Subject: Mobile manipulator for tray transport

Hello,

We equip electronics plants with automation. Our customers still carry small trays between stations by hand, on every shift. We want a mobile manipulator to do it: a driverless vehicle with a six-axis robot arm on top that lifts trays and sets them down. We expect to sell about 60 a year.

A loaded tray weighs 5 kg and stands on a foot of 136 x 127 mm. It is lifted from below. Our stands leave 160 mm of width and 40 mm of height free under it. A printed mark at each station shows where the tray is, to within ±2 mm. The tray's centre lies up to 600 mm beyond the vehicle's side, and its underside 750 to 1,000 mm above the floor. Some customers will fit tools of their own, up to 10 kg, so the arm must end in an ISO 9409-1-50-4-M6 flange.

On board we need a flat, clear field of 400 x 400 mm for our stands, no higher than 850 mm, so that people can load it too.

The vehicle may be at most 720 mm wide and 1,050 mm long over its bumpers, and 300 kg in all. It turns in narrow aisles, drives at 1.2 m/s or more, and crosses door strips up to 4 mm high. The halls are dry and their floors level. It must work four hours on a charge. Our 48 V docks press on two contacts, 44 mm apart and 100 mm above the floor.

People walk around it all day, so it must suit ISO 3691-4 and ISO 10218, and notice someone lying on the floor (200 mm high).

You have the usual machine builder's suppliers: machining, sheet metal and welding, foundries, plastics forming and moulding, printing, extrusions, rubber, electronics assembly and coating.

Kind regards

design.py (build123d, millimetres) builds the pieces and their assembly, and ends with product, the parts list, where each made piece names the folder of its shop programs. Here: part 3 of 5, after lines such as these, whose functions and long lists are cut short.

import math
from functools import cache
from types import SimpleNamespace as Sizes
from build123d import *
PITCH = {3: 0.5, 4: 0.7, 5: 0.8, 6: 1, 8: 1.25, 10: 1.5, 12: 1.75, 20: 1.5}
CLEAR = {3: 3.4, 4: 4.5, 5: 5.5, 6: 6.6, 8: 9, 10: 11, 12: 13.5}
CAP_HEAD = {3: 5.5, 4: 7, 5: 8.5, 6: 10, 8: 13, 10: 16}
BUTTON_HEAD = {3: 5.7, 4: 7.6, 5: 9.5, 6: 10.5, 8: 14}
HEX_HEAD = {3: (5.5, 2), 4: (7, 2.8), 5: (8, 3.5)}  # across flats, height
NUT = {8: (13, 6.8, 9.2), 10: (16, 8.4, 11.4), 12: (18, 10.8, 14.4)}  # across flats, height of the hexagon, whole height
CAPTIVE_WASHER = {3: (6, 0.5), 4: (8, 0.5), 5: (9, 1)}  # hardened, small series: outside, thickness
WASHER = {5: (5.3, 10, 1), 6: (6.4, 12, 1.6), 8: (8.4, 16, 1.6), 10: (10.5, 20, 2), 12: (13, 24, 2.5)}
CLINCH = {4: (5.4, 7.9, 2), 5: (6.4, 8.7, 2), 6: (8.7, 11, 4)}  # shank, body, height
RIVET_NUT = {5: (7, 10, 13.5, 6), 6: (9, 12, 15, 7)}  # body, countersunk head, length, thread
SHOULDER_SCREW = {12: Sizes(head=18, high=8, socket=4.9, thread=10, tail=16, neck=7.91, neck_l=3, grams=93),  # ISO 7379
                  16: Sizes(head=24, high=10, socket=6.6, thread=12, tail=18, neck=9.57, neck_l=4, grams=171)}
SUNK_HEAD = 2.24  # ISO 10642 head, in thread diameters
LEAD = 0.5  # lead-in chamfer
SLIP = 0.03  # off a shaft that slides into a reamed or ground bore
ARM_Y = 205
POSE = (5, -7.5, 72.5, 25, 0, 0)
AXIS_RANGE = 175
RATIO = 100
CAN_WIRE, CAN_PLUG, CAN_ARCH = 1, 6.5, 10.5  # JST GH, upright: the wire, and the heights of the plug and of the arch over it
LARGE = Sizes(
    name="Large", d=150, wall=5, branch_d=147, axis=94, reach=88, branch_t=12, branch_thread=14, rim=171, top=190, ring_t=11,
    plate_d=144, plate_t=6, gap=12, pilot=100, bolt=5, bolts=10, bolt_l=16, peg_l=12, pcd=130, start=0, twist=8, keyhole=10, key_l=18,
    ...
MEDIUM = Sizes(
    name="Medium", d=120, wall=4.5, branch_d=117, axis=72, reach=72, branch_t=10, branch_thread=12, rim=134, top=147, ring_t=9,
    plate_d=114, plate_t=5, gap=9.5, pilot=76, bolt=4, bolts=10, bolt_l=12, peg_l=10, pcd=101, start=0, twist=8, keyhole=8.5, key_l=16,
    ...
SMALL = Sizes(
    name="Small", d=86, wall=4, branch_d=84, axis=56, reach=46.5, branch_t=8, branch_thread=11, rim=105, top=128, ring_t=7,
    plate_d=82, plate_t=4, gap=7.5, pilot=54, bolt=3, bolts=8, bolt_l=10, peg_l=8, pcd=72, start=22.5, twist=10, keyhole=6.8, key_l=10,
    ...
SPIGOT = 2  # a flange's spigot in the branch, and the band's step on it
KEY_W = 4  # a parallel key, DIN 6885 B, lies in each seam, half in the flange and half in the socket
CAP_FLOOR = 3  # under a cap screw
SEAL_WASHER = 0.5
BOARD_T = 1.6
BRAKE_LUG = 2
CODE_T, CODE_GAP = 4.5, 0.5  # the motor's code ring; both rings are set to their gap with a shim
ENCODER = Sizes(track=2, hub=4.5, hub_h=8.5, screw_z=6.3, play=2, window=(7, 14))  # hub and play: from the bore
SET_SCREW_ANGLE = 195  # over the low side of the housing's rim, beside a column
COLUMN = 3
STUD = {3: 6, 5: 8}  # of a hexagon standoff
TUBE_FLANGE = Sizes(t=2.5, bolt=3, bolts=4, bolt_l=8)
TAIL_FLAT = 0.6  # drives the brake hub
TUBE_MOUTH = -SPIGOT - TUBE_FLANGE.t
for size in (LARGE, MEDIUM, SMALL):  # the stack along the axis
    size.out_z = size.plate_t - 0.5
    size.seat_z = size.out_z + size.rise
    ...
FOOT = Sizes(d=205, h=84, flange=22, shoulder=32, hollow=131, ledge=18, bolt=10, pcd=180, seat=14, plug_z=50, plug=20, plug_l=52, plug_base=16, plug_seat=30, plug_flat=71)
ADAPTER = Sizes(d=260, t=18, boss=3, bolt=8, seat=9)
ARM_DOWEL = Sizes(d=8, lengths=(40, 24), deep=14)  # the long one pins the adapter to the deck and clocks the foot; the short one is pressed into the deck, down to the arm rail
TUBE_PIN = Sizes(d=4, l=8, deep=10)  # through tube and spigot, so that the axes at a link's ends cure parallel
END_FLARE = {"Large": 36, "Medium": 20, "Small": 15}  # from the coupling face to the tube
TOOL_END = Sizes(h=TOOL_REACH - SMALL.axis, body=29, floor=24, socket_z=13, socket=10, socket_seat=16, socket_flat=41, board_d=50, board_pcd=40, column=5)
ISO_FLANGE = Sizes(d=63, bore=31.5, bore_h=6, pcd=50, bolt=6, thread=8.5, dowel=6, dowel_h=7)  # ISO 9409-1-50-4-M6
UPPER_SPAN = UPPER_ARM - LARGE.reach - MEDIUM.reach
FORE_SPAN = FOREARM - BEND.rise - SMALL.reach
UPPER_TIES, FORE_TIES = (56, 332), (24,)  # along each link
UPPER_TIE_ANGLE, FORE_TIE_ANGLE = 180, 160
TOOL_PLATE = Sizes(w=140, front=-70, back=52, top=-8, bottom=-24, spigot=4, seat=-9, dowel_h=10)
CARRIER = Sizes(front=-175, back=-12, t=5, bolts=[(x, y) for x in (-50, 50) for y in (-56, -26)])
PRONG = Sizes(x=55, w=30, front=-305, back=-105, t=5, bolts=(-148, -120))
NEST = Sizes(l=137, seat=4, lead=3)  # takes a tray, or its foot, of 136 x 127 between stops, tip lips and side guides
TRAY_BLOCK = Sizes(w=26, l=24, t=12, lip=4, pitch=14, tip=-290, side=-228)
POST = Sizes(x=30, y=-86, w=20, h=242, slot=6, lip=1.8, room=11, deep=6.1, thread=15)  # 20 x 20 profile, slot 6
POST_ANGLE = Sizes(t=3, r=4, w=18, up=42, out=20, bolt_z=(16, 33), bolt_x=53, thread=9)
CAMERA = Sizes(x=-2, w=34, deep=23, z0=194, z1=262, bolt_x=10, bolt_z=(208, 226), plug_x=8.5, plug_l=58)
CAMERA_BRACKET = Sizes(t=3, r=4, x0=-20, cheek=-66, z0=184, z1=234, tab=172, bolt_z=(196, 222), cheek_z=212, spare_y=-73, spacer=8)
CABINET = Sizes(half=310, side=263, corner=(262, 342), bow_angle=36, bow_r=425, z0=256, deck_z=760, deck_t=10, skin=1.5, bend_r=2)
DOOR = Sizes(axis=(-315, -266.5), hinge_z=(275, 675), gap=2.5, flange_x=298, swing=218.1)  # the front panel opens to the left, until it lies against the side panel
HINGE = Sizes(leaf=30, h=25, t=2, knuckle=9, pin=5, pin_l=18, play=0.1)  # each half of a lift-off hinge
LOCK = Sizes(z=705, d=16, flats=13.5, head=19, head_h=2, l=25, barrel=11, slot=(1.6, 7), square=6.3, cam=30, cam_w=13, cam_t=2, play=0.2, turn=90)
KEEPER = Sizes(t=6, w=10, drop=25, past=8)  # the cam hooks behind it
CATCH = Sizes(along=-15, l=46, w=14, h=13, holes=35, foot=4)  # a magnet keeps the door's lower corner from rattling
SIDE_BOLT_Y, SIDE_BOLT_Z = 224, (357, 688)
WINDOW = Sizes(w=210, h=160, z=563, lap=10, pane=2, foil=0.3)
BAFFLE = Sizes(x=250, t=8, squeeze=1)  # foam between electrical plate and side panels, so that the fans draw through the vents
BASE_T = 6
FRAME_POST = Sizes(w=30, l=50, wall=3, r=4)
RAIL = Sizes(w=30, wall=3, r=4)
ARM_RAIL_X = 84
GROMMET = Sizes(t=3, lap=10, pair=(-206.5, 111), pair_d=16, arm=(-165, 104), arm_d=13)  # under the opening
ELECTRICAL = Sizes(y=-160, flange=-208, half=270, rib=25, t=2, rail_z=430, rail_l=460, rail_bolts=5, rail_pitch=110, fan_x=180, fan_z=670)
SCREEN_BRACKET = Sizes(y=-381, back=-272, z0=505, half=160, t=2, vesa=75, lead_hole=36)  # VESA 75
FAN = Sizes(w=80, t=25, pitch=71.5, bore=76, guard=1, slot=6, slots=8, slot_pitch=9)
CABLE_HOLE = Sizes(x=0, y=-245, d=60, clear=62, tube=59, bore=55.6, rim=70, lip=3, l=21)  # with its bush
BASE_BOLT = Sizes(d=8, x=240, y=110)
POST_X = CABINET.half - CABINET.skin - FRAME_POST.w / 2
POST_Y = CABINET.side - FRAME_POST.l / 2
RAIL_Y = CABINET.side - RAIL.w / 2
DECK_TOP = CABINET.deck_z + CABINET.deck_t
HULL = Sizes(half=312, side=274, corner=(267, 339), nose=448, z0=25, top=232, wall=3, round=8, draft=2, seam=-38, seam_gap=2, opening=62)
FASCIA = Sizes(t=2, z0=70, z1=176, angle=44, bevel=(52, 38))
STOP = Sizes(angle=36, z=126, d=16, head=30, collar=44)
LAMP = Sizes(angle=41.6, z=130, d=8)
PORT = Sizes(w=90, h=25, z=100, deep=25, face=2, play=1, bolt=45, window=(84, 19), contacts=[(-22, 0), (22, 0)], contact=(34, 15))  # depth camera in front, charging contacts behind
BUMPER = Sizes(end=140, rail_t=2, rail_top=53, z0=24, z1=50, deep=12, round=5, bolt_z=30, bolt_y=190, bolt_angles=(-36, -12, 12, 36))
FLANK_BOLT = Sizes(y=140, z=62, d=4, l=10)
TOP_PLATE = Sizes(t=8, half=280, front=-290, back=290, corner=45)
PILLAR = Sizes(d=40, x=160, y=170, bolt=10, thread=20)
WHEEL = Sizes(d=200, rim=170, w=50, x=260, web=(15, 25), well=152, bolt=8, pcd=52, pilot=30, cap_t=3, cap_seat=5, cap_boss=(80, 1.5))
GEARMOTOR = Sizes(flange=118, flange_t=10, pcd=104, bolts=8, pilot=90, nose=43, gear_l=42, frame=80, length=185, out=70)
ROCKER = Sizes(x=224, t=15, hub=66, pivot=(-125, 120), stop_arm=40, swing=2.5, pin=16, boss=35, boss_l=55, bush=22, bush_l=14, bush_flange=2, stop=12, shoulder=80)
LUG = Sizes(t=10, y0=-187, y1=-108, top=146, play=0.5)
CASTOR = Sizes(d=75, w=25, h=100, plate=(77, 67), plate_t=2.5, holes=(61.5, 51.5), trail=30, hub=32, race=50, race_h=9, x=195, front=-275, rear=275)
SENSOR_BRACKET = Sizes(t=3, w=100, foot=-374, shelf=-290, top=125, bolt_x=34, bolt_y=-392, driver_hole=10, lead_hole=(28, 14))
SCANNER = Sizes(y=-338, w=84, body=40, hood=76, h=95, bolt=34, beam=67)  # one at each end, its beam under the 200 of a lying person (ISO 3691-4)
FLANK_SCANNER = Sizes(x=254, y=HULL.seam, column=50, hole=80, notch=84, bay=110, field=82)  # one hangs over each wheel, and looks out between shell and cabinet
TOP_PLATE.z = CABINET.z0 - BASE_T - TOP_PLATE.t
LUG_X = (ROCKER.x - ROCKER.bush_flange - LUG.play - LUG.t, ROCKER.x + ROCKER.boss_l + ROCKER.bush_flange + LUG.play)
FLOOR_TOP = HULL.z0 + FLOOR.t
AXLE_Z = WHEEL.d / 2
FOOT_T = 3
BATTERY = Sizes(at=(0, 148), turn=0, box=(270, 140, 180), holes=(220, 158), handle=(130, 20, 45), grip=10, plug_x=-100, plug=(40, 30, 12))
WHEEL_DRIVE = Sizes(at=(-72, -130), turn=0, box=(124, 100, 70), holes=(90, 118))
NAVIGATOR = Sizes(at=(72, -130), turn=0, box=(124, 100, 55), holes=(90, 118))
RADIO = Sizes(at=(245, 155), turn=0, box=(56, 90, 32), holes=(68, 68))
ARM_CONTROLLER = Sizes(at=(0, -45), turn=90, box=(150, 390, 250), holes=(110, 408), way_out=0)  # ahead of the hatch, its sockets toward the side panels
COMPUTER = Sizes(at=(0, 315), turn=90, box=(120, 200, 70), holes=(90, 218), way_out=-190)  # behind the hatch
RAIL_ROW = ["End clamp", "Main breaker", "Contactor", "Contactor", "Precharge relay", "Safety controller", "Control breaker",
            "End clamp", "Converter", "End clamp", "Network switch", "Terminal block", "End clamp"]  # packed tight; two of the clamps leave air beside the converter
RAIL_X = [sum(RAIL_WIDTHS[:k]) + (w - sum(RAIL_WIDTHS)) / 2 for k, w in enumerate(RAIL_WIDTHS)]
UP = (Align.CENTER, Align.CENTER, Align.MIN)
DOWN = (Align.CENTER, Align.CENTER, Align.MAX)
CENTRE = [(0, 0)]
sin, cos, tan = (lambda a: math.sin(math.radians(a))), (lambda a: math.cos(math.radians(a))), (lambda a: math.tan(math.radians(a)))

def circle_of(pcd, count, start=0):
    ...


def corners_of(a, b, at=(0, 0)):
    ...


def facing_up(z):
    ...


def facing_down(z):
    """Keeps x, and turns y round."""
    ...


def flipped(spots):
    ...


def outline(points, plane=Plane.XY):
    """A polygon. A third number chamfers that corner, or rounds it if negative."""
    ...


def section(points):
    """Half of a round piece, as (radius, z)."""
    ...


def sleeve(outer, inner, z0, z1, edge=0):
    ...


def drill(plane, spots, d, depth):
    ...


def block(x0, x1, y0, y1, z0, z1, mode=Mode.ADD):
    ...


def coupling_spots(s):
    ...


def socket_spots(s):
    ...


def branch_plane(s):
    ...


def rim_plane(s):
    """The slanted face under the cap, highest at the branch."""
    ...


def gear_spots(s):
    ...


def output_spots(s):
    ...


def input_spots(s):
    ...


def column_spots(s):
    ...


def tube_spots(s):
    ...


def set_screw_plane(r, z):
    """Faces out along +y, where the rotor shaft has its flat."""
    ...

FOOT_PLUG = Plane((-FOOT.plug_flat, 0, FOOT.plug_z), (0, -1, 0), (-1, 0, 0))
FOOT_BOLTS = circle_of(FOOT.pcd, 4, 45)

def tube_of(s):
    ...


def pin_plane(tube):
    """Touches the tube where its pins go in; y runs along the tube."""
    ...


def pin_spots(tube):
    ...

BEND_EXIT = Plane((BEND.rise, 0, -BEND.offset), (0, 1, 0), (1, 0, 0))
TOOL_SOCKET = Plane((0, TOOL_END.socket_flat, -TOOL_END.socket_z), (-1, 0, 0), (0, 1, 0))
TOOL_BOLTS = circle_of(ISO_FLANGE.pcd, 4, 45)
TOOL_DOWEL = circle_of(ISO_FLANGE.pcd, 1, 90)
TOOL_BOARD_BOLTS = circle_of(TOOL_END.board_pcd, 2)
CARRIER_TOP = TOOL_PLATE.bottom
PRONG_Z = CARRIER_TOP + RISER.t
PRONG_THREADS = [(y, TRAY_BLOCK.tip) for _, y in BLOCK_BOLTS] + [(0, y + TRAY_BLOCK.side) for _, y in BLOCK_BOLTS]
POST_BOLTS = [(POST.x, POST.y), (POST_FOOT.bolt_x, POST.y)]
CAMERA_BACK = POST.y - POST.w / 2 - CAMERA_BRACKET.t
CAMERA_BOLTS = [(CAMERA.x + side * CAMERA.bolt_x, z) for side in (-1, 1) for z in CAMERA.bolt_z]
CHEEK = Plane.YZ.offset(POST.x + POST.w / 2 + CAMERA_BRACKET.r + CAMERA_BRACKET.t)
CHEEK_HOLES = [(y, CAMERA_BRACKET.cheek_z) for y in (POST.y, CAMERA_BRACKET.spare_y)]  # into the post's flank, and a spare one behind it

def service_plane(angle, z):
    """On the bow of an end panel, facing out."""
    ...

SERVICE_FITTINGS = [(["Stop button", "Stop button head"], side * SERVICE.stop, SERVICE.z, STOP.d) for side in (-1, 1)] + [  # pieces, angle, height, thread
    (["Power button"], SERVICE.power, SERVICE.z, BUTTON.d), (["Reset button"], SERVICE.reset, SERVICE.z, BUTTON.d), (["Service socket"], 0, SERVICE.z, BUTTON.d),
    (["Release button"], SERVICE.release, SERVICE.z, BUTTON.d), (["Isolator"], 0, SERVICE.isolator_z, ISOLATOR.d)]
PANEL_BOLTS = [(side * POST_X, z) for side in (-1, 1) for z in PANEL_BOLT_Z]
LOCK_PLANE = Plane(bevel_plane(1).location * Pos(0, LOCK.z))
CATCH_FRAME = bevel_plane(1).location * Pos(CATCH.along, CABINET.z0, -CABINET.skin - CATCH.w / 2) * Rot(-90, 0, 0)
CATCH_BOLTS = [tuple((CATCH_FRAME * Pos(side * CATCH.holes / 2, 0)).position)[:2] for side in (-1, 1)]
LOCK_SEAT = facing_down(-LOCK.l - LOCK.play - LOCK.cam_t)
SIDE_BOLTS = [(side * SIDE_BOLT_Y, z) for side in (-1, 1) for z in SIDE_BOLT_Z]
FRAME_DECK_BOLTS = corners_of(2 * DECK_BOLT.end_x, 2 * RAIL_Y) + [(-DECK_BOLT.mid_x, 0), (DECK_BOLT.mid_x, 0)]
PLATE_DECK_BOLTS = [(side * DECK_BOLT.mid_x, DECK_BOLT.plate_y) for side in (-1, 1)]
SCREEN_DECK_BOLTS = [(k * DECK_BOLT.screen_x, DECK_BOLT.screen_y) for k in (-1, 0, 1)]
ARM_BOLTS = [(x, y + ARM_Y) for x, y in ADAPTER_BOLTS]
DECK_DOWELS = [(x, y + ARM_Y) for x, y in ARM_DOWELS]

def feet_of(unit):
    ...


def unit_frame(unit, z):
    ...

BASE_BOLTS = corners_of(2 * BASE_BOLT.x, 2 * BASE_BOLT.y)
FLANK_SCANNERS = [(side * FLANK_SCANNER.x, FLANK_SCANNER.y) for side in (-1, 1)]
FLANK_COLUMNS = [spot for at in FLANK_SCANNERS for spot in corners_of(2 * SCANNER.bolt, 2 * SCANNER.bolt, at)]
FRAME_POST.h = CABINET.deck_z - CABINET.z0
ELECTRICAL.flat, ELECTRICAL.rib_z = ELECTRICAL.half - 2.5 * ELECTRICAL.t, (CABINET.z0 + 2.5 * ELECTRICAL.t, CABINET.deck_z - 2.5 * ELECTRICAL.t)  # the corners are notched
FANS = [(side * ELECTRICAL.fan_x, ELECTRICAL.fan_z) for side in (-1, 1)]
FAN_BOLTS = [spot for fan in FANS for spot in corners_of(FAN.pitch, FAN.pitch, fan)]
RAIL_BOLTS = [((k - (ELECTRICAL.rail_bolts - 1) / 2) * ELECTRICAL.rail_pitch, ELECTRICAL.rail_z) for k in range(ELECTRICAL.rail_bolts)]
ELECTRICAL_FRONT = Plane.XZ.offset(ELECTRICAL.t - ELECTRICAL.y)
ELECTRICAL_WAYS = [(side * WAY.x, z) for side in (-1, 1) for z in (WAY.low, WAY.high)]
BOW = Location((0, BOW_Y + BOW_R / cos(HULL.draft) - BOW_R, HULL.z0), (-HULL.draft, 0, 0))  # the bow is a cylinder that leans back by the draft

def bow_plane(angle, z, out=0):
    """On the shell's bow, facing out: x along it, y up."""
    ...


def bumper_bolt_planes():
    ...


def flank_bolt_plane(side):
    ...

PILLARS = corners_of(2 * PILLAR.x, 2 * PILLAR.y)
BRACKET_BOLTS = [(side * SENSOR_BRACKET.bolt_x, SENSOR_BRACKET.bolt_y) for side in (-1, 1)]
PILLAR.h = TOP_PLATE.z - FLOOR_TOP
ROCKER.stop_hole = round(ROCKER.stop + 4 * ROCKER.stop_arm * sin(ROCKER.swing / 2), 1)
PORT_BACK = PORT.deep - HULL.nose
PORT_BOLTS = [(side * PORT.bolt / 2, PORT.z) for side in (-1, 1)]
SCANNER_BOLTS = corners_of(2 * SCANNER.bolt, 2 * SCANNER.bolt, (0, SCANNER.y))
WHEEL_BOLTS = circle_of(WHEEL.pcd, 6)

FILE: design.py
GEARMOTOR.face = WHEEL.x + WHEEL.web[0] - ROCKER.x  # its output face, from the rocker's inner face


def make_gearmotor_case():
    g = GEARMOTOR
    with BuildPart() as case:
        with Locations((0, 0, -g.gear_l)):
            Box(g.frame, g.frame, g.length - g.gear_l, align=DOWN)
        chamfer(case.edges().filter_by(Axis.Z), 9)
        revolve(section([(0, -g.gear_l), (g.pilot / 2, -g.gear_l), (g.pilot / 2, -g.flange_t), (g.flange / 2, -g.flange_t), (g.flange / 2, 0), (g.pilot / 2, 0), (g.pilot / 2, g.nose, 1),
                         (g.out / 2 + 0.2, g.nose), (g.out / 2 + 0.2, 20), (0, 20)]), Axis.Z)
        block(-16, 16, g.frame / 2, g.frame / 2 + 14, -g.length + 8, -g.length + 48)  # plugs
        drill(Plane.XY, circle_of(g.pcd, g.bolts, 22.5), 6, g.flange_t)
    return case.part


def make_gearmotor_output():
    g = GEARMOTOR
    with BuildPart() as output:
        revolve(section([(0, 20.2), (g.out / 2, 20.2), (g.out / 2, g.face, LEAD), (WHEEL.pilot / 2, g.face), (WHEEL.pilot / 2, g.face + 6, LEAD), (0, g.face + 6)]), Axis.Z)
        drill(facing_up(g.face), WHEEL_BOLTS, WHEEL.bolt, 18)
        drill(facing_up(g.face + 6), CENTRE, 6, 14)
    return output.part


def make_castor_plate():
    c = CASTOR
    with BuildPart() as plate:
        with BuildSketch():
            RectangleRounded(*c.plate, 6)
        extrude(amount=-c.plate_t)
        drill(Plane.XY, corners_of(*c.holes), 8.2, c.plate_t)
        low = -c.plate_t - c.race_h - c.plate_t
        revolve(section([(0, -c.plate_t), (18, -c.plate_t), (23, -6.8), (5, -6.8), (5, low - 0.1), (8, low - 0.1), (6, low - 2.5), (0, low - 2.5)]), Axis.Z)  # race and king pin
    return plate.part


CASTOR_AXLE = Plane((-CASTOR.trail, 0, CASTOR.d / 2 - CASTOR.h), (1, 0, 0), (0, 1, 0))


def make_castor_fork():
    c = CASTOR
    top, axle = -c.plate_t - c.race_h, c.d / 2 - c.h
    with BuildPart() as fork:
        extrude(outline([(-25, top), (-c.trail - 11, axle - 10, -8), (-c.trail + 9, axle - 10, -8), (25, top - 9), (25, top)], Plane.XZ), c.hub / 2 + c.plate_t, both=True)
        block(-60, 60, -c.hub / 2, c.hub / 2, -c.h, top - c.plate_t, Mode.SUBTRACT)
        revolve(section([(0, top), (c.race / 2, top), (23, -6.9), (0, -6.9)]), Axis.Z)
        drill(Plane.XY, CENTRE, 10.2, 20)
        with Locations(CASTOR_AXLE):
            Cylinder(4, c.hub + 2 * c.plate_t + 6)
    return fork.part


def make_castor_wheel():
    c = CASTOR
    half = [(4.1, c.hub / 2 - 0.2), (9, c.hub / 2 - 0.2), (9, 5), (c.d / 3, 5), (c.d / 3, c.w / 2), (c.d / 2, c.w / 2, -4)]
    with BuildPart() as wheel:
        revolve(section(half + [(r, -z, *edge) for r, z, *edge in half[::-1]]), Axis.Z)
    return wheel.part


def make_rocker_bush():
    r = ROCKER
    with BuildPart() as bush:
        revolve(section([(r.pin / 2 + 0.02, -r.bush_l), (r.bush / 2 + 0.02, -r.bush_l, LEAD), (r.bush / 2 + 0.02, 0), (14, 0), (14, r.bush_flange), (r.pin / 2 + 0.02, r.bush_flange)]), Axis.Z)
    return bush.part


def make_scanner():
    s = SCANNER
    with BuildPart() as scanner:
        Box(s.w, s.w, FOOT_T, align=UP)
        Cylinder(s.hood / 2 + 2, s.body, align=UP)
        revolve(section([(0, s.body), (s.hood / 2 - 6, s.body), (s.hood / 2, s.h - 8), (s.hood / 2, s.h, 2), (0, s.h)]), Axis.Z)
        drill(facing_up(FOOT_T), corners_of(2 * s.bolt, 2 * s.bolt), CLEAR[5], FOOT_T)
    return scanner.part


def make_radio():
    w, l, h = RADIO.box
    with BuildPart() as radio:
        Box(l, l, FOOT_T, align=UP)
        Box(w, l, h, align=UP)
        drill(facing_up(FOOT_T), corners_of(*RADIO.holes), CLEAR[5], FOOT_T)
    return radio.part


def port_case():
    """z points out of the vehicle."""
    with BuildPart() as case:
        with BuildSketch():
            SlotOverall(PORT.w, PORT.h)
        extrude(amount=PORT.deep - PORT.face)
        drill(facing_down(0), [(x, 0) for x, _ in PORT_BOLTS], 4, 9)
    return case.part


def make_depth_camera():
    with BuildPart() as camera:
        add(port_case())
        with BuildSketch(facing_up(PORT.deep)):
            SlotOverall(PORT.w, PORT.h)
            SlotOverall(*PORT.window, mode=Mode.SUBTRACT)
        extrude(amount=-PORT.face)
    return camera.part


def make_charging_block():
    with BuildPart() as contacts:
        add(port_case())
        with BuildSketch(facing_up(PORT.deep)):
            with Locations(*PORT.contacts):
                SlotOverall(*PORT.contact)
        extrude(amount=-PORT.face)
    return contacts.part


def make_depth_camera_window():
    with BuildPart() as window:
        with BuildSketch(facing_up(PORT.deep)):
            SlotOverall(*PORT.window)
        extrude(amount=-PORT.face)
    return window.part

# ---- Standard fasteners
KEY = {3: 2.5, 4: 3, 5: 4, 6: 5, 8: 6, 10: 8}  # across the flats of the hexagon socket


def shank(d, length):
    return [(0, -length), (d / 2, -length, min(0.12 * d, 0.6))]


def socket_screw(points, top, key, deep):
    with BuildPart() as screw:
        revolve(section(points), Axis.Z)
        with BuildSketch(facing_up(top)):
            RegularPolygon(key / 2, 6, major_radius=False)
        extrude(amount=-deep, mode=Mode.SUBTRACT)
    return screw.part

def make_cap_screw(d, length):
    return socket_screw(shank(d, length) + [(d / 2, 0), (CAP_HEAD[d] / 2, 0), (CAP_HEAD[d] / 2, d, d / 10), (0, d)], d, KEY[d], 0.55 * d)


def make_button_screw(d, length):
    r, h = BUTTON_HEAD[d] / 2, 0.55 * d
    return socket_screw(shank(d, length) + [(d / 2, 0), (r, 0), (r, 0.2 * h), (0.8 * r, 0.62 * h), (0.45 * r, h), (0, h)], h, 0.62 * d, 0.35 * d)


def make_sunk_screw(d, length):
    r = SUNK_HEAD * d / 2
    return socket_screw(shank(d, length) + [(d / 2, d / 2 - r), (r, 0), (0, 0)], 0, 0.65 * d, 0.4 * d)


def make_set_screw(d, length):
    return socket_screw(shank(d, length) + [(d / 2, 0), (0, 0)], 0, d / 2, 0.6 * d)


def make_shoulder_screw(d):
    """The end of its shoulder lies on z = 0."""
    s, length = SHOULDER_SCREW[d], ROCKER.shoulder
    tail = [(0, -s.tail), (s.thread / 2, -s.tail, 0.6 * PITCH[s.thread]), (s.thread / 2, -s.neck_l), (s.neck / 2, -s.neck_l), (s.neck / 2, 0)]
    shoulder = [((d - SLIP) / 2, 0, 0.03 * d), ((d - SLIP) / 2, length - 2), (0.47 * d, length - 2), (0.47 * d, length)]
    return socket_screw(tail + shoulder + [(s.head / 2, length), (s.head / 2, length + s.high, 0.04 * s.head), (0, length + s.high)], length + s.high, d / 2, s.socket)


def make_hex_screw(d, length):
    """With its captive washer, whose underside is z = 0."""
    outside, t = CAPTIVE_WASHER[d]
    with BuildPart() as screw:
        revolve(section(shank(d, length - t) + [(d / 2, 0), (outside / 2, 0), (outside / 2, t), (0, t)]), Axis.Z)
        with BuildSketch(facing_up(t)):
            RegularPolygon(HEX_HEAD[d][0] / 2, 6, major_radius=False)
        extrude(amount=HEX_HEAD[d][1])
    return screw.part


def make_lock_nut(d):
    flats, low, high = NUT[d]
    with BuildPart() as nut:
        with BuildSketch():
            RegularPolygon(flats / 2, 6, major_radius=False)
        extrude(amount=low)
        Cylinder(0.45 * flats, high, align=UP)
        drill(facing_up(high), CENTRE, d, high)
    return nut.part


def make_washer(d):
    bore, outside, t = WASHER[d]
    with BuildPart() as washer:
        revolve(sleeve(outside, bore, 0, t), Axis.Z)
    return washer.part


def make_sealing_washer():
    with BuildPart() as washer:
        revolve(sleeve(7, 3.2, 0, SEAL_WASHER), Axis.Z)
    return washer.part


def make_rivet_nut(d):
    """As it is sold, before its neck folds out behind the wall"""
    body, head, length, thread = RIVET_NUT[d]
    with BuildPart() as nut:
        revolve(section([(d / 2 + 0.4, 0), (head / 2, 0), (body / 2, (body - head) / 2), (body / 2, -length, 0.4), (d / 2, -length), (d / 2, thread - length), (d / 2 + 0.4, thread - length)]), Axis.Z)
    return nut.part


def make_clinch_nut(d):
    neck, body, h = CLINCH[d]
    with BuildPart() as nut:
        revolve(section([(d / 2, -0.9), (neck / 2, -0.9), (neck / 2, 0), (body / 2, 0), (body / 2, h), (d / 2, h)]), Axis.Z)
    return nut.part


def make_dowel(d, length):
    with BuildPart() as pin:
        revolve(section([(0, 0), (d / 2, 0, d / 10), (d / 2, length, d / 10), (0, length)]), Axis.Z)
    return pin.part


def make_column(length, d=COLUMN):
    with BuildPart() as column:
        with BuildSketch():
            RegularPolygon(HEX_HEAD[d][0] / 2, 6, major_radius=False, rotation=30)
        extrude(amount=length)
        Cylinder(d / 2, STUD[d], align=DOWN)
        drill(facing_up(length), CENTRE, d, min(length - 0.5, 2 * d))
    return column.part


# ---- Layout: where each copy stands, what it moves with, how it is joined and how it goes in
PLACES, BODIES, JOINS, JOINTS, COUPLES, DRIVES, STOPS, STANDARD = {}, {"chassis": []}, [], [], [], [], [], {}
HOME, HALF_TURN, FLIP = Location(), Rot(0, 0, 180), Rot(180, 0, 0)
ABOVE, BELOW, AHEAD = (0, 0, 1), (0, 0, -1), (0, -1, 0)
SCREWS = {"Cap": "ISO4762", "Button": "ISO7380", "Sunk": "ISO10642", "Locating": "ISO4026", "Set": "ISO4026"}


def point(frame, at=(0, 0, 0)):
    return [round(v, 4) for v in (frame * Pos(*at)).position]


def way(frame, local=ABOVE):
    return [round(v, 6) for v in (frame * Pos(*local)).position - frame.position]


def fit(piece, place, body):
    PLACES.setdefault(piece, []).append(place)
    copy = f"{piece}-{len(PLACES[piece])}"
    BODIES.setdefault(body, []).append(copy)
    return copy


def fit_all(piece, frame, spots, body):
    return [fit(piece, frame * Pos(*spot), body) for spot in spots]


def standard(piece, name):
    STANDARD[piece] = {"bought": name}
    return piece


def join(copy, other, how):
    JOINS.append([copy, other, how])
    return copy


def put(copies, frame=None, local=ABOVE, travel=60, **more):
    step = {"put": [copies] if isinstance(copies, str) else copies, **more}
    return {**step, "from": way(frame, local), "travel": travel} if frame is not None else step


def group(name, steps, *how, **more):
    return [{"group": name, "steps": steps}, put("@" + name, *how, **more)]


def screws(kind, d, length, frame, spots, body, sunk=0):
    """Driven into the face that is z = 0 of the frame."""
    piece = standard(f"{kind} screw M{d}x{length}", f"{SCREWS[kind]} M{d}x{length}")
    return put(fit_all(piece, frame, spots, body), frame, travel=length + sunk + 2)


def lock_nuts(d, frame, spots, body):
    washers = fit_all(standard(f"Washer M{d}", f"ISO7089 M{d}"), frame, spots, body)
    nuts = fit_all(standard(f"Lock nut M{d}", f"ISO7040 M{d}"), frame * Pos(0, 0, WASHER[d][2]), spots, body)
    return [put(washers, frame, travel=22), put(nuts, frame, travel=17)]


def clinch_nuts(d, frame, spots, sheet):
    return put([join(nut, sheet, "press") for nut in fit_all(standard(f"Clinch nut M{d}", f"CLINCH M{d}"), frame, spots, "chassis")], frame, travel=6)


def rivet_nuts(d, frame, spots, tube):
    return put([join(nut, tube, "crimp") for nut in fit_all(f"Rivet nut M{d}", frame, spots, "chassis")], frame, travel=20)


def dowels(d, length, frame, spots, host, body):
    return put([join(pin, host, "press") for pin in fit_all(standard(f"Dowel {d}x{length}", f"ISO2338 {d}x{length}"), frame, spots, body)], frame, travel=length + 10)


def hinge(name, on, moves, frame, local=ABOVE, **more):
    JOINTS.append({"name": name, "type": "hinge", "on": on, "moves": moves, "at": point(frame), "axis": way(frame, local), **more})


def copies(piece, shape):
    return [place * shape for place in PLACES[piece]]


def panel_button(pieces, frame, wall, d):
    """A button or lamp through a wall, with its nut behind."""
    return [put([fit(piece, frame, "chassis") for piece in pieces], frame), put(fit(f"Panel nut M{d}", frame * Pos(0, 0, -wall), "chassis"), frame, BELOW, 45)]


def unit_on_feet(piece, unit, z, length):
    return [put(fit(piece, unit_frame(unit, z), "chassis"), HOME, travel=260), screws("Cap", 5, length, Pos(0, 0, z + FOOT_T), feet_of(unit), "chassis")]


# ---- Layout of the vehicle
ROLLING = []
SIDES = {"left": -1, "right": 1}


def across(side, x, y=0, z=0):
    """A frame whose z points out of that side, with y up."""
    return Plane((side * x, y, z), (0, side, 0), (side, 0, 0)).location


def upright_plate(side, x, t):
    return Plane.YZ.offset(x if side > 0 else -x - t).location


def castor(name, at, body):
    frame = Pos(*at, CASTOR.h)
    fork = frame * Rot(0, 0, -90)
    parts = [fit("Castor plate", frame, body), fit("Castor fork", fork, f"{name} fork"), fit("Castor wheel", fork * CASTOR_AXLE.location, f"{name} wheel")]
    hinge(f"{name} swivel", body, f"{name} fork", frame)
    hinge(f"{name} wheel", f"{name} fork", f"{name} wheel", fork * CASTOR_AXLE.location)
    ROLLING.append([f"{name} wheel", parts[2]])
    return [put(parts, HOME, BELOW, 110), screws("Button", 8, 12, frame * Pos(0, 0, -CASTOR.plate_t) * FLIP, corners_of(*CASTOR.holes), body)]


def wheel_drive(name, side):
    r, body, turning = ROCKER, f"{name} rocker", f"{name} wheel"
    axle, wheel = across(side, r.x, 0, AXLE_Z), across(side, WHEEL.x, 0, AXLE_Z)
    rocker = fit("Rocker", upright_plate(side, r.x, r.t), body)
    pad = fit("Castor pad", Pos(side * CASTOR.x, CASTOR.front, CASTOR.h) * (HOME if side > 0 else HALF_TURN), body)
    boss = join(fit("Pivot boss", across(side, r.x, *r.pivot), body), rocker, "weld")
    bushes = [across(side, r.x + r.boss_l, *r.pivot), across(side, r.x, *r.pivot) * FLIP]
    motor = [fit("Gearmotor case", axle, body), fit("Gearmotor output", axle, turning)]
    steps = group(body, [
        put(rocker), put(join(pad, rocker, "weld"), HOME, BELOW), put(boss, axle),
        *[put(join(fit("Rocker bush", place, body), boss, "press"), place, travel=20) for place in bushes],
        put(motor, axle, BELOW, 80), screws("Cap", 6, 25, axle * Pos(0, 0, r.t), circle_of(GEARMOTOR.pcd, GEARMOTOR.bolts, 22.5), body),
        *castor(f"{name} front castor", (side * CASTOR.x, CASTOR.front), body)], HOME, travel=260)
    outside, inside = across(side, LUG_X[1] + LUG.t, *r.pivot), across(side, LUG_X[0], *r.pivot) * FLIP
    for piece, d, spot in (("Pivot screw", r.pin, (0, 0)), ("Stop screw", r.stop, (-side * r.stop_arm, 0))):  # each nut seats on its shoulder, and leaves the lugs their play
        screw = fit(piece, outside * Pos(*spot, -r.shoulder), "chassis")
        steps += [put(screw, outside, travel=110), *lock_nuts(SHOULDER_SCREW[d].thread, inside, [spot], "chassis")]
    rim, seat = fit("Wheel rim", wheel, turning), wheel * Pos(0, 0, WHEEL.w - WHEEL.cap_seat)
    tyre = join(fit("Tyre", wheel, turning), rim, "glue")
    steps += [*group(turning, [put(rim), put(tyre, wheel)], wheel), screws("Cap", WHEEL.bolt, 25, wheel * Pos(0, 0, WHEEL.web[1]), WHEEL_BOLTS, turning),
              put(fit("Hub cap", wheel, turning), wheel), put(fit(standard("Washer M6", "ISO7089 M6"), seat, turning), wheel),
              screws("Button", 6, 35, seat * Pos(0, 0, WASHER[6][2]), CENTRE, turning)]
    hinge(body, "chassis", body, Pos(side * (r.x + r.boss_l / 2), *r.pivot), (1, 0, 0), range=[-r.swing, r.swing], holds_by="load")
    hinge(turning, body, turning, Pos(wheel.position), (1, 0, 0))
    STOPS.extend({"joint": body, "at": end, "between": [rocker, screw]} for end in (-r.swing, r.swing))
    DRIVES.append({"joint": turning, "by": motor, "rated": 43, "peak": 85, "speed": 860, "brake": True})
    ROLLING.append([turning, tyre])
    return steps


def vehicle_end(turn, port_unit):
    b = SENSOR_BRACKET
    port = turn * Plane.XZ.offset(-PORT_BACK).location * Pos(0, PORT.z)
    shelf = turn * Pos(0, SCANNER.y, b.top)
    bracket = fit("Sensor bracket", turn, "chassis")
    parts = [fit(piece, port, "chassis") for piece in port_unit]
    return [*group(port_unit[0].lower(), [put(bracket), clinch_nuts(5, turn * facing_down(b.top - b.t).location, flipped(SCANNER_BOLTS), bracket), put(parts, port), screws("Cap", 4, 10, port * Pos(0, 0, -b.t) * FLIP, [(x, 0) for x, _ in PORT_BOLTS], "chassis")], HOME, travel=220),
            screws("Cap", 5, 12, turn * Pos(0, 0, FLOOR_TOP + b.t), BRACKET_BOLTS, "chassis"),
            put(fit("Laser scanner", shelf, "chassis"), HOME, travel=110), screws("Cap", 5, 8, shelf * Pos(0, 0, FOOT_T), corners_of(2 * SCANNER.bolt, 2 * SCANNER.bolt), "chassis")]


def bumper(turn):
    rail = fit("Bumper rail", turn, "chassis")
    flanks = [screws("Button", FLANK_BOLT.d, FLANK_BOLT.l, turn * flank_bolt_plane(side).location, CENTRE, "chassis") for side in (-1, 1)]
    return [*flanks, put(rail, turn, AHEAD, 340), *[screws("Button", 4, 16, turn * plane.offset(BUMPER.rail_t).location, CENTRE, "chassis") for plane in bumper_bolt_planes()],
            put(join(fit("Bumper edge", turn, "chassis"), rail, "glue"), turn, AHEAD, 340)]


def vehicle():
    floor = fit("Floor plate", HOME, "chassis")
    uprights = fit_all("Pillar", Pos(0, 0, FLOOR_TOP), PILLARS, "chassis") + [fit("Castor bridge", Pos(0, CASTOR.rear), "chassis")]
    uprights += [fit("Pivot lug", upright_plate(side, x, LUG.t), "chassis") for side in SIDES.values() for x in LUG_X]
    uprights += [fit("Shell tab", turn * Pos(0, side * FLANK_BOLT.y) * Plane.XZ.location, "chassis") for turn in (HOME, HALF_TURN) for side in (-1, 1)]
    steps = [put(floor), put([join(piece, floor, "weld") for piece in uprights], HOME)]
    for name, side in SIDES.items():
        steps += castor(f"{name} rear castor", (side * CASTOR.x, CASTOR.rear), "chassis") + wheel_drive(name, side)
    for piece, unit in (("Wheel drive", WHEEL_DRIVE), ("Navigator", NAVIGATOR), ("Radio", RADIO)):
        steps += unit_on_feet(piece, unit, FLOOR_TOP, 12)
    steps += vehicle_end(HOME, ["Depth camera", "Depth camera window"])
    steps += vehicle_end(HALF_TURN, ["Charging block"])
    shell_front, wall = fit("Front shell", HOME, "chassis"), FASCIA.t + HULL.wall
    nose = [put(shell_front), put(join(fit("Fascia", BOW, "chassis"), shell_front, "glue"), HOME, AHEAD),
            put(join(fit("Gap cover", HOME, "chassis"), shell_front, "glue"), HOME)]
    for side in SIDES.values():
        nose += panel_button(["Stop button", "Stop button head"], bow_plane(side * STOP.angle, STOP.z, FASCIA.t).location, wall + 0.15, STOP.d)
        nose += panel_button(["Signal lamp"], bow_plane(side * LAMP.angle, LAMP.z, FASCIA.t).location, wall + 0.15, LAMP.d)
    steps += [*group("nose", nose, HOME, AHEAD, 450), put(fit("Rear shell", HALF_TURN, "chassis"), HALF_TURN, AHEAD, 520), *bumper(HOME), *bumper(HALF_TURN)]
    return steps + [put(fit("Top plate", Pos(0, 0, TOP_PLATE.z), "chassis"), HOME), screws("Sunk", PILLAR.bolt, 25, Pos(0, 0, TOP_PLATE.z + TOP_PLATE.t), PILLARS, "chassis")]


# ---- Layout of the cabinet
def cabinet_frame():
    base, z, quarter = fit("Base plate", Pos(0, 0, CABINET.z0 - BASE_T), "chassis"), CABINET.deck_z - RAIL.w / 2, Rot(0, 0, 90)
    posts = {(i, j): join(fit("Frame post", Pos(i * POST_X, j * POST_Y, CABINET.z0) * (HOME if j > 0 else HALF_TURN), "chassis"), base, "weld") for i in (-1, 1) for j in (-1, 1)}
    cross = {j: fit("Cross rail", Pos(0, j * RAIL_Y, z), "chassis") for j in (-1, 0, 1)}
    side = {i: fit("Side rail", Pos(i * POST_X, 0, z) * quarter, "chassis") for i in (-1, 1)}
    arm = [fit("Arm rail", Pos(i * ARM_RAIL_X, RAIL_Y / 2, z) * quarter, "chassis") for i in (-1, 1)]
    seams = [(rail, post) for (i, j), post in posts.items() for rail in (cross[j], side[i])] + [(cross[0], rail) for rail in side.values()] + [(rail, cross[j]) for rail in arm for j in (0, 1)]
    sleeves = fit_all("Rail sleeve", Pos(0, 0, z), ARM_BOLTS, "chassis")
    JOINS.extend([a, b, "weld"] for a, b in seams + list(zip(sleeves, [*arm, cross[1], cross[1]])))
    steps = [put(base), put(list(posts.values()), HOME), put([cross[-1], cross[1], *side.values()], HOME), put(cross[0], HOME), put(arm, HOME), put(sleeves, HOME)]
    fittings = [join(fit("Hinge pin leaf", Pos(*DOOR.axis, z), "chassis"), posts[-1, -1], "weld") for z in DOOR.hinge_z]
    steps.append(put(fittings + [join(fit("Keeper", Pos(0, 0, LOCK.z - KEEPER.drop), "chassis"), posts[1, -1], "weld")], HOME, AHEAD))
    for (i, j), post in posts.items():
        steps.append(rivet_nuts(5, across(i, POST_X + FRAME_POST.w / 2), [(i * j * SIDE_BOLT_Y, z) for z in SIDE_BOLT_Z], post))
    return steps + [rivet_nuts(6, Pos(0, 0, CABINET.deck_z), [(x, y) for x, y in FRAME_DECK_BOLTS if y == j * RAIL_Y], rail) for j, rail in cross.items()]


def door():
    """Hung before the deck goes on; later it lifts off only when it is open."""
    panel, lock = fit("Front panel", HOME, "door"), LOCK_PLANE.location
    leaves = [join(fit("Hinge socket leaf", Pos(*DOOR.axis, z + HINGE.h), "door"), panel, "weld") for z in DOOR.hinge_z]
    pane, parts = join(fit("Screen pane", HOME, "door"), panel, "glue"), [fit("Lock body", lock, "door"), fit("Lock barrel", lock, "lock")]
    hinge("door", "chassis", "door", Pos(*DOOR.axis, DOOR.hinge_z[0] + HINGE.h), BELOW, range=[0, DOOR.swing], after={"lock": LOCK.turn}, holds_by="hand", lifts_off=True)
    hinge("lock", "door", "lock", lock, BELOW, range=[0, LOCK.turn], holds_by=parts)
    STOPS.extend({"joint": "door", "at": end, "between": [panel, other]} for end, other in ((0, "Frame post-3"), (DOOR.swing, "Side panel-1")))
    steps = [put(panel), put(leaves, HOME, (0, 1, 0)), put(pane, HOME, (0, 1, 0)), put(join(fit("Touch foil", HOME, "door"), pane, "glue"), HOME, (0, 1, 0)),
             put(parts, lock), put(fit(f"Panel nut M{LOCK.d}", lock * Pos(0, 0, -CABINET.skin), "door"), lock, BELOW, 45),
             put(fit("Lock cam", lock, "lock"), lock, BELOW, 10), screws("Button", 4, 6, lock * LOCK_SEAT.location, CENTRE, "lock")]
    return [put(fit("Door catch", CATCH_FRAME, "chassis"), HOME), screws("Cap", 3, 10, Pos(0, 0, CABINET.z0 + CATCH.foot), CATCH_BOLTS, "chassis"),
            *group("door", steps, path=[[0, 0, HINGE.pin_l + 1], [0, -200, 0]])]


def rear_panel():
    turn = HALF_TURN
    panel = fit("Rear panel", turn, "chassis")
    steps = [put(panel), clinch_nuts(5, turn * Plane.XZ.offset(CABINET.side + CABINET.skin).location, PANEL_BOLTS, panel)]
    for pieces, angle, z, d in SERVICE_FITTINGS:  # each nut bears with its corners on the hollow side
        steps += panel_button(pieces, turn * service_plane(angle, z).location, CABINET.skin + (d / 2 + 2) ** 2 / (1.5 * CABINET.bow_r), d)
    return [*group("rear panel", steps, turn, AHEAD, 200), screws("Cap", 5, 55, Plane.XZ.offset(FRAME_POST.l - CABINET.side).location, PANEL_BOLTS, "chassis")]


def cabinet():
    e, z0, front = ELECTRICAL, CABINET.z0, ELECTRICAL_FRONT.location
    steps = [*group("frame", cabinet_frame(), HOME), put(fit_all(standard("Washer M8", "ISO7089 M8"), Pos(0, 0, z0), BASE_BOLTS, "chassis"), HOME),
             screws("Cap", BASE_BOLT.d, 16, Pos(0, 0, z0 + WASHER[BASE_BOLT.d][2]), BASE_BOLTS, "chassis"),
             put(join(fit("Cable bush", Pos(CABLE_HOLE.x, CABLE_HOLE.y, z0), "chassis"), "Base plate-1", "press"), HOME),
             put(fit("Battery", Pos(*BATTERY.at, FLOOR_TOP), "chassis"), path=[[0, 0, 240], [0, -25, 0], [520, 0, 0]]),  # by a side of the cabinet, and down the hatch
             screws("Cap", 5, 12, Pos(0, 0, FLOOR_TOP + FOOT_T), feet_of(BATTERY), "chassis")]
    plate, rail = fit("Electrical plate", HOME, "chassis"), fit("Top-hat rail", front * Pos(0, e.rail_z), "chassis")
    steps += group("electrical plate", [
        put(plate), clinch_nuts(6, facing_down(CABINET.deck_z - e.t).location, flipped(PLATE_DECK_BOLTS), plate),
        clinch_nuts(4, front * Pos(0, 0, -e.t) * FLIP, flipped(FAN_BOLTS + RAIL_BOLTS), plate),
        put([join(bush, plate, "snap") for bush in fit_all("Snap bush", front, ELECTRICAL_WAYS, "chassis")], front, travel=20),
        put(rail, front), screws("Button", 4, 6, front * Pos(0, 0, 1), RAIL_BOLTS, "chassis"),
        put(fit_all("Fan", front, FANS, "chassis"), front), put(fit_all("Finger guard", front * Pos(0, 0, FAN.t), FANS, "chassis"), front),
        screws("Button", 4, 30, front * Pos(0, 0, FAN.t + FAN.guard), FAN_BOLTS, "chassis")], HOME, travel=530)
    steps += [put(fit_all(standard("Washer M5", "ISO7089 M5"), Pos(0, 0, z0 + e.t), PLATE_DECK_BOLTS, "chassis"), HOME),
              screws("Cap", 5, 8, Pos(0, 0, z0 + e.t + WASHER[5][2]), PLATE_DECK_BOLTS, "chassis"),
              *[put(join(fit(name, front * Pos(x, e.rail_z), "chassis"), rail, "snap"), front) for name, x in zip(RAIL_ROW, RAIL_X)]]
    baffles = [Pos(0, e.y + BAFFLE.t / 2) * turn * Plane.XZ.offset(-BAFFLE.t / 2).location for turn in (HOME, HALF_TURN)]
    steps.append(put([join(fit("Air baffle", place, "chassis"), plate, "glue") for place in baffles], HOME, (0, 1, 0), 25))
    feet = Pos(0, 0, z0 + FLANK_SCANNER.column + FOOT_T)
    steps += [put(fit_all(f"Column M5x{FLANK_SCANNER.column}", Pos(0, 0, z0), FLANK_COLUMNS, "chassis"), HOME),
              put(fit_all("Laser scanner", feet * FLIP, flipped(FLANK_SCANNERS), "chassis"), HOME, travel=110), screws("Cap", 5, 8, feet, FLANK_COLUMNS, "chassis")]
    for piece, unit in (("Computer", COMPUTER), ("Arm controller", ARM_CONTROLLER)):
        steps += [put(fit(piece, unit_frame(unit, z0), "chassis"), path=[[0, 0, 70], [0, unit.way_out, 0], [520, 0, 0]]), screws("Cap", 5, 8, Pos(0, 0, z0 + FOOT_T), feet_of(unit), "chassis")]
    b, top = SCREEN_BRACKET, Pos(0, 0, DECK_TOP)
    bracket, screen = fit("Screen bracket", HOME, "chassis"), Plane.XZ.offset(-b.y).location * Pos(0, WINDOW.z)
    deck, grommet = fit("Deck", Pos(0, 0, CABINET.deck_z), "chassis"), fit("Deck grommet", Pos(0, 0, CABINET.deck_z - GROMMET.t), "chassis")
    steps += door() + group("deck", [
        put(bracket), clinch_nuts(6, facing_down(CABINET.deck_z - b.t).location, flipped(SCREEN_DECK_BOLTS), bracket),
        put(fit("Monitor", screen, "chassis"), screen), screws("Cap", 4, 8, screen * Pos(0, 0, -b.t) * FLIP, corners_of(b.vesa, b.vesa), "chassis"),
        put(deck, HOME), put(join(grommet, deck, "glue"), HOME, BELOW), screws("Sunk", 6, 16, top, SCREEN_DECK_BOLTS, "chassis")], HOME, travel=320)
    steps += [screws("Sunk", 6, 25, top, FRAME_DECK_BOLTS, "chassis"), screws("Sunk", 6, 16, top, PLATE_DECK_BOLTS, "chassis"), put(fit("Adapter", top * Pos(0, ARM_Y), "chassis"), HOME),
              *[dowels(ARM_DOWEL.d, length, Pos(0, 0, CABINET.deck_z), [spot], host, "chassis") for length, spot, host in zip(ARM_DOWEL.lengths, DECK_DOWELS, ("Adapter-1", deck))],
              screws("Cap", ADAPTER.bolt, 65, top * Pos(0, 0, ADAPTER.seat), ARM_BOLTS, "chassis"), *lock_nuts(ADAPTER.bolt, facing_down(CABINET.deck_z - RAIL.w).location, flipped(ARM_BOLTS), "chassis")]
    return steps + rear_panel()


def side_panels():
    frames = [across(side, CABINET.half - CABINET.skin) for side in SIDES.values()]
    return [step for frame in frames for step in (put(fit("Side panel", frame, "chassis"), frame), screws("Button", 5, 16, frame * Pos(0, 0, CABINET.skin), SIDE_BOLTS, "chassis"))]


# ---- Layout of the arm. A socket's frame, z outward, is that of the flange in it
def spin(angle):
    return Rot(0, 0, angle)


def branch(s):
    return branch_plane(s).location


def arm_frames():
    """Each axis: its size, the frames of its housing and its flange, and the bodies that carry them."""
    q = POSE
    base = Pos(0, ARM_Y, DECK_TOP + ADAPTER.t + FOOT.h)
    j1 = base * spin(q[0])
    j2 = j1 * branch(LARGE) * spin(90 + q[1])
    j3 = j2 * branch(LARGE) * Pos(0, 0, UPPER_SPAN) * Rot(0, 180, 0) * branch(MEDIUM).inverse()
    bend = j3 * spin(180 + q[2])
    j4 = bend * BEND_EXIT.location * Pos(0, 0, FORE_SPAN) * FLIP * branch(SMALL).inverse()
    j5 = j4 * spin(-90 - q[3]) * branch(SMALL).inverse()
    j6 = j5 * spin(q[4]) * branch(SMALL).inverse()
    rows = [("base", LARGE, j1, base, "shoulder", "chassis", 1), ("shoulder", LARGE, j2, j1 * branch(LARGE), "upper arm", "shoulder", 1),
            ("elbow", MEDIUM, j3, bend, "upper arm", "forearm", 1), ("wrist 1", SMALL, j4, j5 * branch(SMALL), "forearm", "wrist 1", -1),
            ("wrist 2", SMALL, j5, j6 * branch(SMALL), "wrist 1", "wrist 2", 1), ("wrist 3", SMALL, j6, j6 * spin(q[5] - 90), "wrist 2", "tool", 1)]
    return [Sizes(name=name, size=s, housing=h, flange=f, body=body, output=output, sense=sense, angle=angle) for (name, s, h, f, body, output, sense), angle in zip(rows, q)]


AXES = J1, J2, J3, J4, J5, J6 = arm_frames()
FOOT_FRAME = J1.flange * Pos(0, 0, -FOOT.h)
UPPER_FRAME, FORE_FRAME = J2.housing * branch(LARGE), J3.flange * BEND_EXIT.location
TOOL_FRAME = J6.flange * Pos(0, 0, -TOOL_END.h)
BUS_TIES = []


def socket_screws(s, frame, body):
    return [put(fit_all(f"Hex screw M{s.bolt}x{s.bolt_l}", frame * Pos(0, 0, s.plate_t), coupling_spots(s), body), frame, travel=s.bolt_l + 2),
            screws("Locating", s.bolt, s.peg_l, frame * Pos(0, 0, s.plate_t - 1), socket_spots(s)[-1:], body)]


def slide_ring(s, frame, body):
    return put(fit(f"{s.name} slide ring", frame, body), frame, BELOW, 30)


def couple(name, steps, s, frame, body, brings_flange):
    """Heads into the keyholes, a twist as far as the locating screw allows, the key from the side, and the band over it."""
    side = 1 if brings_flange else -1
    twist = {"at": point(frame), "axis": way(frame), "angle": side * s.twist}
    seat = frame * spin(s.key_angle) * Pos(s.key_r, 0)
    return [*group(name, steps, frame, (0, 0, side), 40, turn=twist), put(fit(f"Key {KEY_W}x{s.key_l}", seat, body), seat, (1, 0, 0), s.key_l + 6), put(fit(f"{s.name} band", frame, body), in_place="opened")]


def board_top(j):
    return j.housing * Pos(0, 0, j.size.board_z + BOARD_T)

def joint_module(j):
    s, h, f, rotor_body = j.size, j.housing, j.flange, f"{j.name} rotor"
    fixed = lambda piece, z=0: fit(f"{s.name} {piece}", h * Pos(0, 0, z), j.body)
    turned = h * spin(SET_SCREW_ANGLE - 90)
    turning = lambda piece, z=0: fit(f"{s.name} {piece}", turned * Pos(0, 0, z), rotor_body)
    set_screw = lambda length, tip, z, body: screws("Set", 3, length, turned * set_screw_plane(tip + length, z).location, CENTRE, body, sunk=s.code_d / 2 - tip - length)
    columns = lambda k, z: put(fit_all(f"Column M3x{s.columns[k]}", h * Pos(0, 0, z), column_spots(s), j.body), h, travel=s.columns[k] + 10)
    gear = [fixed("reducer case"), fit(f"{s.name} reducer output", f, j.output), turning("wave generator")]
    shaft, case, stator = turning("rotor shaft"), fixed("motor case"), fixed("stator")
    rotor = join(turning("rotor"), shaft, "glue")
    heads = [fixed("winding head", z) for z in (s.stack_z - s.coils, s.stack_z + s.stack)]
    rings = [fit(standard(f"Bearing {s.bearing} {ring} ring", f"BEARING {s.bearing}"), h * Pos(0, 0, s.wall_z), body) for ring, body in (("inner", rotor_body), ("outer", j.body))]
    JOINS.extend([[rings[0], shaft, "press"], [rings[1], case, "glue"]])
    tube, mouth = fit(f"{s.name} cable tube", f, j.output), f * Pos(0, 0, TUBE_MOUTH)
    board = fit(s.board.name, h * Pos(0, 0, s.board_z), j.body)
    BUS_TIES.append(join(fit("Large bus tie" if s is LARGE else "Small bus tie", board_top(j) * Pos(s.board.tie_x, 0), j.body), board, "tie"))
    steps = [
        put(gear), put(shaft, h), screws("Cap", s.in_bolt, s.in_bolt_l, turned * Pos(0, 0, s.in_bolt_z), input_spots(s), rotor_body), put(rotor, h, travel=90), put(rings, h),
        *group(f"{j.name} motor", [put(case), put([join(stator, case, "glue"), *heads], h, BELOW, 100)], h, travel=130),
        put(fixed("housing"), h, travel=160), screws("Cap", s.gear_bolt, s.gear_bolt_l, h * Pos(0, 0, s.seat_z - s.gear_t) * FLIP, gear_spots(s), j.body),
        put(fit(f"{s.name} output flange", f, j.output), h, BELOW), screws("Cap", s.gear_bolt, s.out_bolt_l, f * Pos(0, 0, -SPIGOT) * FLIP, output_spots(s), j.output), slide_ring(s, f, j.output),
        put(tube, h, BELOW, 170), screws("Sunk", TUBE_FLANGE.bolt, TUBE_FLANGE.bolt_l, mouth * FLIP, tube_spots(s), j.output), put(join(fit(f"{s.name} wire grip", mouth, j.output), tube, "press"), h, BELOW, 20),
        put([fixed("brake magnet"), fixed("brake lever"), turning("brake disc")], h, travel=80), columns(0, s.rear_z + BRAKE_LUG),
        put(turning("motor code ring", s.reader_z - CODE_GAP - CODE_T), h), set_screw(6, s.tail / 2 - TAIL_FLAT, s.reader_z - CODE_GAP - CODE_T / 2, rotor_body),
        put(fixed("encoder reader", s.reader_z), h), put(fit(f"{s.name} output code ring", turned * Pos(0, 0, s.reader_z), j.output), h),
        set_screw(4, (s.tube_seat - SLIP) / 2, s.reader_z + ENCODER.screw_z, j.output), columns(1, s.reader_z + BOARD_T),
        put(board, h), columns(2, s.board_z + BOARD_T), *socket_screws(s, h * branch(s), j.body)]
    housing_moves = j in (J1, J2)
    on, moves = (j.output, j.body) if housing_moves else (j.body, j.output)
    hinge(j.name, on, moves, h, (0, 0, j.sense), range=[-AXIS_RANGE - j.angle, AXIS_RANGE - j.angle])
    hinge(rotor_body, j.body, rotor_body, h, (0, 0, j.sense))
    COUPLES.append({"follows": rotor_body, "drive": j.name, "ratio": RATIO if housing_moves else -RATIO, "between": [gear[2], gear[0] if housing_moves else gear[1]], "unit": True})
    DRIVES.append({"joint": j.name, "by": [stator, rotor], "rated": s.rated, "peak": s.peak, "speed": s.speed, "brake": True})
    return steps


def joint_cap(j):
    s, h = j.size, j.housing
    floor = h * Pos(0, 0, s.boss_z + CAP_FLOOR)
    return [put(fit(f"{s.name} gasket", h * rim_plane(s).location, j.body), h), put(fit(f"{s.name} cap", h, j.body), h, travel=70),
            put(fit_all(standard("Sealing washer", "NYLON M3"), floor, column_spots(s), j.body), h, travel=20),
            screws("Cap", COLUMN, 8, floor * Pos(0, 0, SEAL_WASHER), column_spots(s), j.body, sunk=15)]


def link_tube(piece, ends, frame, body):
    start, sizes = frame * Pos(0, 0, END_FLARE[ends[0][0].name]), tube_of(ends[0][0])
    tube, side = fit(piece, start, body), start * pin_plane(sizes).offset(-TUBE_PIN.l - 0.2).location
    steps = [put(tube)]
    for s, place in ends:
        end = join(fit(f"{s.name} tube end", place, body), tube, "glue")
        steps += [put(end, place, BELOW), slide_ring(s, place, body)]
    return steps + [dowels(TUBE_PIN.d, TUBE_PIN.l, side, pin_spots(sizes), tube, body)], tube


def tool_end():
    t, f = TOOL_END, J6.flange
    floor, socket = f * Pos(0, 0, -t.floor), f * TOOL_SOCKET.location
    return [put(fit("Tool end", f, "tool")), put(fit("Tool socket", socket, "tool"), socket), put(fit_all(f"Column M3x{t.column}", floor, TOOL_BOARD_BOLTS, "tool"), f),
            put(fit("Tool board", floor * Pos(0, 0, t.column), "tool"), f),
            screws("Cap", COLUMN, 5, floor * Pos(0, 0, t.column + BOARD_T), TOOL_BOARD_BOLTS, "tool"), *socket_screws(SMALL, f, "tool")]


def arm():
    plug = FOOT_FRAME * FOOT_PLUG.location
    steps = [put(fit("Foot", FOOT_FRAME, "chassis"), HOME), screws("Cap", FOOT.bolt, 30, FOOT_FRAME * Pos(0, 0, FOOT.seat), FOOT_BOLTS, "chassis"),
             put(fit("Arm socket", plug, "chassis"), plug), put(fit("Arm plug", plug * Pos(0, 0, FOOT.plug_base), "chassis"), plug), *socket_screws(LARGE, J1.flange, "chassis")]
    upper_top, fore_top = J3.housing * branch(MEDIUM), J4.housing * branch(SMALL)
    upper, upper_tube = link_tube("Upper arm tube", [(LARGE, UPPER_FRAME), (MEDIUM, upper_top)], UPPER_FRAME, "upper arm")
    fore, fore_tube = link_tube("Forearm tube", [(SMALL, FORE_FRAME), (SMALL, fore_top)], FORE_FRAME, "forearm")
    bend = [put(fit("Elbow bend", J3.flange, "forearm")), *socket_screws(MEDIUM, J3.flange, "forearm"), *socket_screws(SMALL, FORE_FRAME, "forearm")]
    steps += couple("base joint", joint_module(J1), LARGE, J1.flange, "chassis", True) + couple("shoulder joint", joint_module(J2), LARGE, J2.flange, "shoulder", True)
    steps += couple("upper arm", upper, LARGE, UPPER_FRAME, "upper arm", True) + couple("elbow joint", joint_module(J3), MEDIUM, upper_top, "upper arm", False)
    steps += couple("elbow bend", bend, MEDIUM, J3.flange, "forearm", False) + couple("forearm", fore, SMALL, FORE_FRAME, "forearm", True)
    for j in (J4, J5, J6):
        steps += couple(f"{j.name} joint", joint_module(j), SMALL, j.housing * branch(SMALL), j.body, False)
    steps += couple("tool end", tool_end(), SMALL, J6.flange, "tool", False) + [put(BUS_TIES, in_place="tied")] + [step for j in AXES for step in joint_cap(j)]
    ties = [join(fit("Upper arm tie", place, "upper arm"), upper_tube, "tie") for place in UPPER_TIE_PLACES] + [join(fit("Forearm tie", place, "forearm"), fore_tube, "tie") for place in FORE_TIE_PLACES]
    return steps + [put(ties, in_place="tied")]


UPPER_TIE_PLACES = [UPPER_FRAME * Pos(0, 0, z) * spin(UPPER_TIE_ANGLE) for z in UPPER_TIES]
FORE_TIE_PLACES = [FORE_FRAME * Pos(0, 0, z) * spin(FORE_TIE_ANGLE) for z in FORE_TIES]
CAMERA_FRAME = TOOL_FRAME * Pos(CAMERA.x, CAMERA_BACK)
CAMERA_PLUGS = [(side * CAMERA.plug_x, -CAMERA.deep / 2, CAMERA.z1) for side in (-1, 1)]


def tool():
    t, p, a = TOOL_FRAME, TOOL_PLATE, POST_ANGLE
    under = lambda z: t * facing_down(z).location
    plate = fit("Tool plate", t, "tool")
    dowel = join(fit(standard("Dowel 6x16", "ISO2338 6x16"), t * Pos(*TOOL_DOWEL[0], -p.dowel_h), "tool"), plate, "press")
    steps = [*group("tool plate", [put(plate), put(dowel, t)], t, BELOW), screws("Cap", ISO_FLANGE.bolt, 16, under(p.seat), TOOL_BOLTS, "tool", sunk=20)]
    fork, low = [put(fit("Carrier", t * Pos(0, 0, CARRIER_TOP - CARRIER.t), "tool"))], under(CARRIER_TOP - CARRIER.t)
    for side in (-1, 1):
        x, top = side * PRONG.x, PRONG_Z + PRONG.t
        fork += [put(fit(piece, t * Pos(x, 0, z), "tool"), t) for piece, z in (("Riser", CARRIER_TOP), ("Prong", PRONG_Z), ("Tray stop", top))]
        fork += [screws("Button", 5, 25, low, [(x, -y) for y in PRONG.bolts], "tool"), put([fit("Tray block", t * Pos(x, y, top) * spin(a), "tool") for y, a in ((TRAY_BLOCK.tip, -90), (TRAY_BLOCK.side, 90 - 90 * side))], t),
                 screws("Sunk", 3, 8, t * Pos(x, 0, top + NEST.seat), PRONG_THREADS, "tool")]
    flank, face = t * Plane.YZ.offset(POST.x + POST.w / 2).location, t * Plane.XZ.offset(POST.w / 2 - POST.y).location
    angle_bolts, bracket_bolts = [(POST.y, z) for z in a.bolt_z], [(POST.x, z) for z in CAMERA_BRACKET.bolt_z]
    camera = fit("Camera", CAMERA_FRAME, "tool")
    nuts = lambda frame, spots: [put(nut, t, travel=POST.h) for nut in fit_all("Slot nut", frame * Pos(0, 0, -POST.lip), spots, "tool")]
    fork += [put(fit("Post foot", t, "tool"), t), screws("Button", 5, 16, low, flipped(POST_BOLTS[1:]), "tool"),
             put(fit("Post", t * Pos(POST.x, POST.y), "tool"), t), screws("Button", 5, 40, low, flipped(POST_BOLTS[:1]), "tool"),
             *nuts(flank, angle_bolts), put(fit("Post angle", t * Pos(0, POST.y), "tool"), flank),
             screws("Cap", 4, 10, t * Pos(0, 0, a.t), [(a.bolt_x, POST.y)], "tool"), screws("Cap", 4, 8, flank * Pos(0, 0, a.t), angle_bolts, "tool"),
             *nuts(face, bracket_bolts), *nuts(flank, CHEEK_HOLES[:1]), put(fit("Camera bracket", t, "tool"), face), screws("Cap", 4, 8, face * Pos(0, 0, CAMERA_BRACKET.t), bracket_bolts, "tool"),
             put(fit_all("Cheek spacer", flank, CHEEK_HOLES[:1], "tool"), t), screws("Cap", 4, 12, t * CHEEK.location, CHEEK_HOLES[:1], "tool"),
             put([camera, join(fit("Camera cover", CAMERA_FRAME, "tool"), camera, "glue")], face), screws("Cap", 3, 8, face * FLIP, flipped(CAMERA_BOLTS), "tool"),
             put(fit_all("Camera plug", CAMERA_FRAME, CAMERA_PLUGS, "tool"), t)]
    return steps + [*group("fork", fork, t, BELOW, 40), screws("Button", 5, 16, low, flipped(CARRIER.bolts), "tool")]


ORDER = vehicle() + cabinet() + side_panels() + arm() + tool()


# ---- Cables. A node is (body, point)
CABLE_BEND = 3.3  # radius, in diameters
BUS_COLOURS = ("red plastic", "black plastic", "blue plastic", "white plastic")  # 48 V, 0 V, CAN high, CAN low
CAMERA_CABLE, SIGNAL_CABLE = 6, 4
SUPPLY_CABLE = 8  # one core of 16 mm2
ARM_CABLE = 12  # two cores of 4 mm2 and the CAN pair
MOTOR_CABLE = 12  # three cores of 4 mm2, and pairs for brake and encoder
PLUG_ROOM = 75  # a plug and its bend, before the sockets of the heavy cables
GREY, CABLE_RED, CABLE_BLACK, CABLE_ORANGE, YELLOW, BLUE = "grey rubber", "red rubber", "black rubber", "orange rubber", "yellow rubber", "blue rubber"
POLE = 9  # the main breaker's terminals, from its middle


def station(body, at, heading):
    return [body, [round(v, 2) for v in at], [round(v, 4) for v in heading.normalized()]]


def rounded(d, nodes):
    """Straight from node to node, with round corners."""
    p = [Vector(*at) for _, at in nodes]
    legs = [(b - a).normalized() for a, b in zip(p, p[1:])]
    through = [station(nodes[0][0], p[0], legs[0])]
    for (body, _), corner, a, b in zip(nodes[1:], p[1:], legs, legs[1:]):
        reach = CABLE_BEND * d * tan(a.get_angle(b) / 2)
        through += [station(body, corner - a * reach, a), station(body, corner + b * reach, b)] if reach > d / 2 else [station(body, corner, a + b)]
    return through + [station(nodes[-1][0], p[-1], legs[-1])]


def cable(d, finish, *points, body="chassis"):
    nodes = [at if len(list(at)) == 2 else (body, at) for at in points]
    return {"d": d, "finish": finish, "through": rounded(d, nodes)}


def alongside(points, offset):
    """A path that keeps beside this one round its corners."""
    legs = [(b - a).normalized() for a, b in zip(points, points[1:])]
    beside = [points[0] + offset]
    for corner, a, b in zip(points[1:], legs, legs[1:] + legs[-1:]):
        lean = offset.dot(b) / (1 + a.dot(b))
        beside.append(corner + offset - a * lean)
        offset -= (a + b) * lean
    return beside


def bus_end(body, frame, d, trunk, up, power=(), can=()):
    """One end of a length of bus. trunk: the middle of the bundle, whose CAN pair lies toward up; power, can: the ways from the terminals to it."""
    world = lambda points: [Vector(*point(frame, at)) for at in points]
    trunk, across, lift = world(trunk), Vector(*way(frame, (0, 1, 0))), Vector(*way(frame, up)) * math.sqrt(d * CAN_WIRE)
    offsets = [across * side * d / 2 for side in (-1, 1)] + [across * side * CAN_WIRE / 2 + lift for side in (-1, 1)]
    tails = [world(tail) for tail in power] + [alongside([trunk[1] + lift, *world(can)[::-1]], across * side * CAN_WIRE / 2)[:0:-1] for side in (-1, 1) if can]
    return Sizes(body=body, trunk=trunk, offsets=offsets, tails=tails or [[trunk[0] + offset] for offset in offsets])


def over_can_plug(at):
    return [(*at, CAN_PLUG), (*at, CAN_ARCH)]
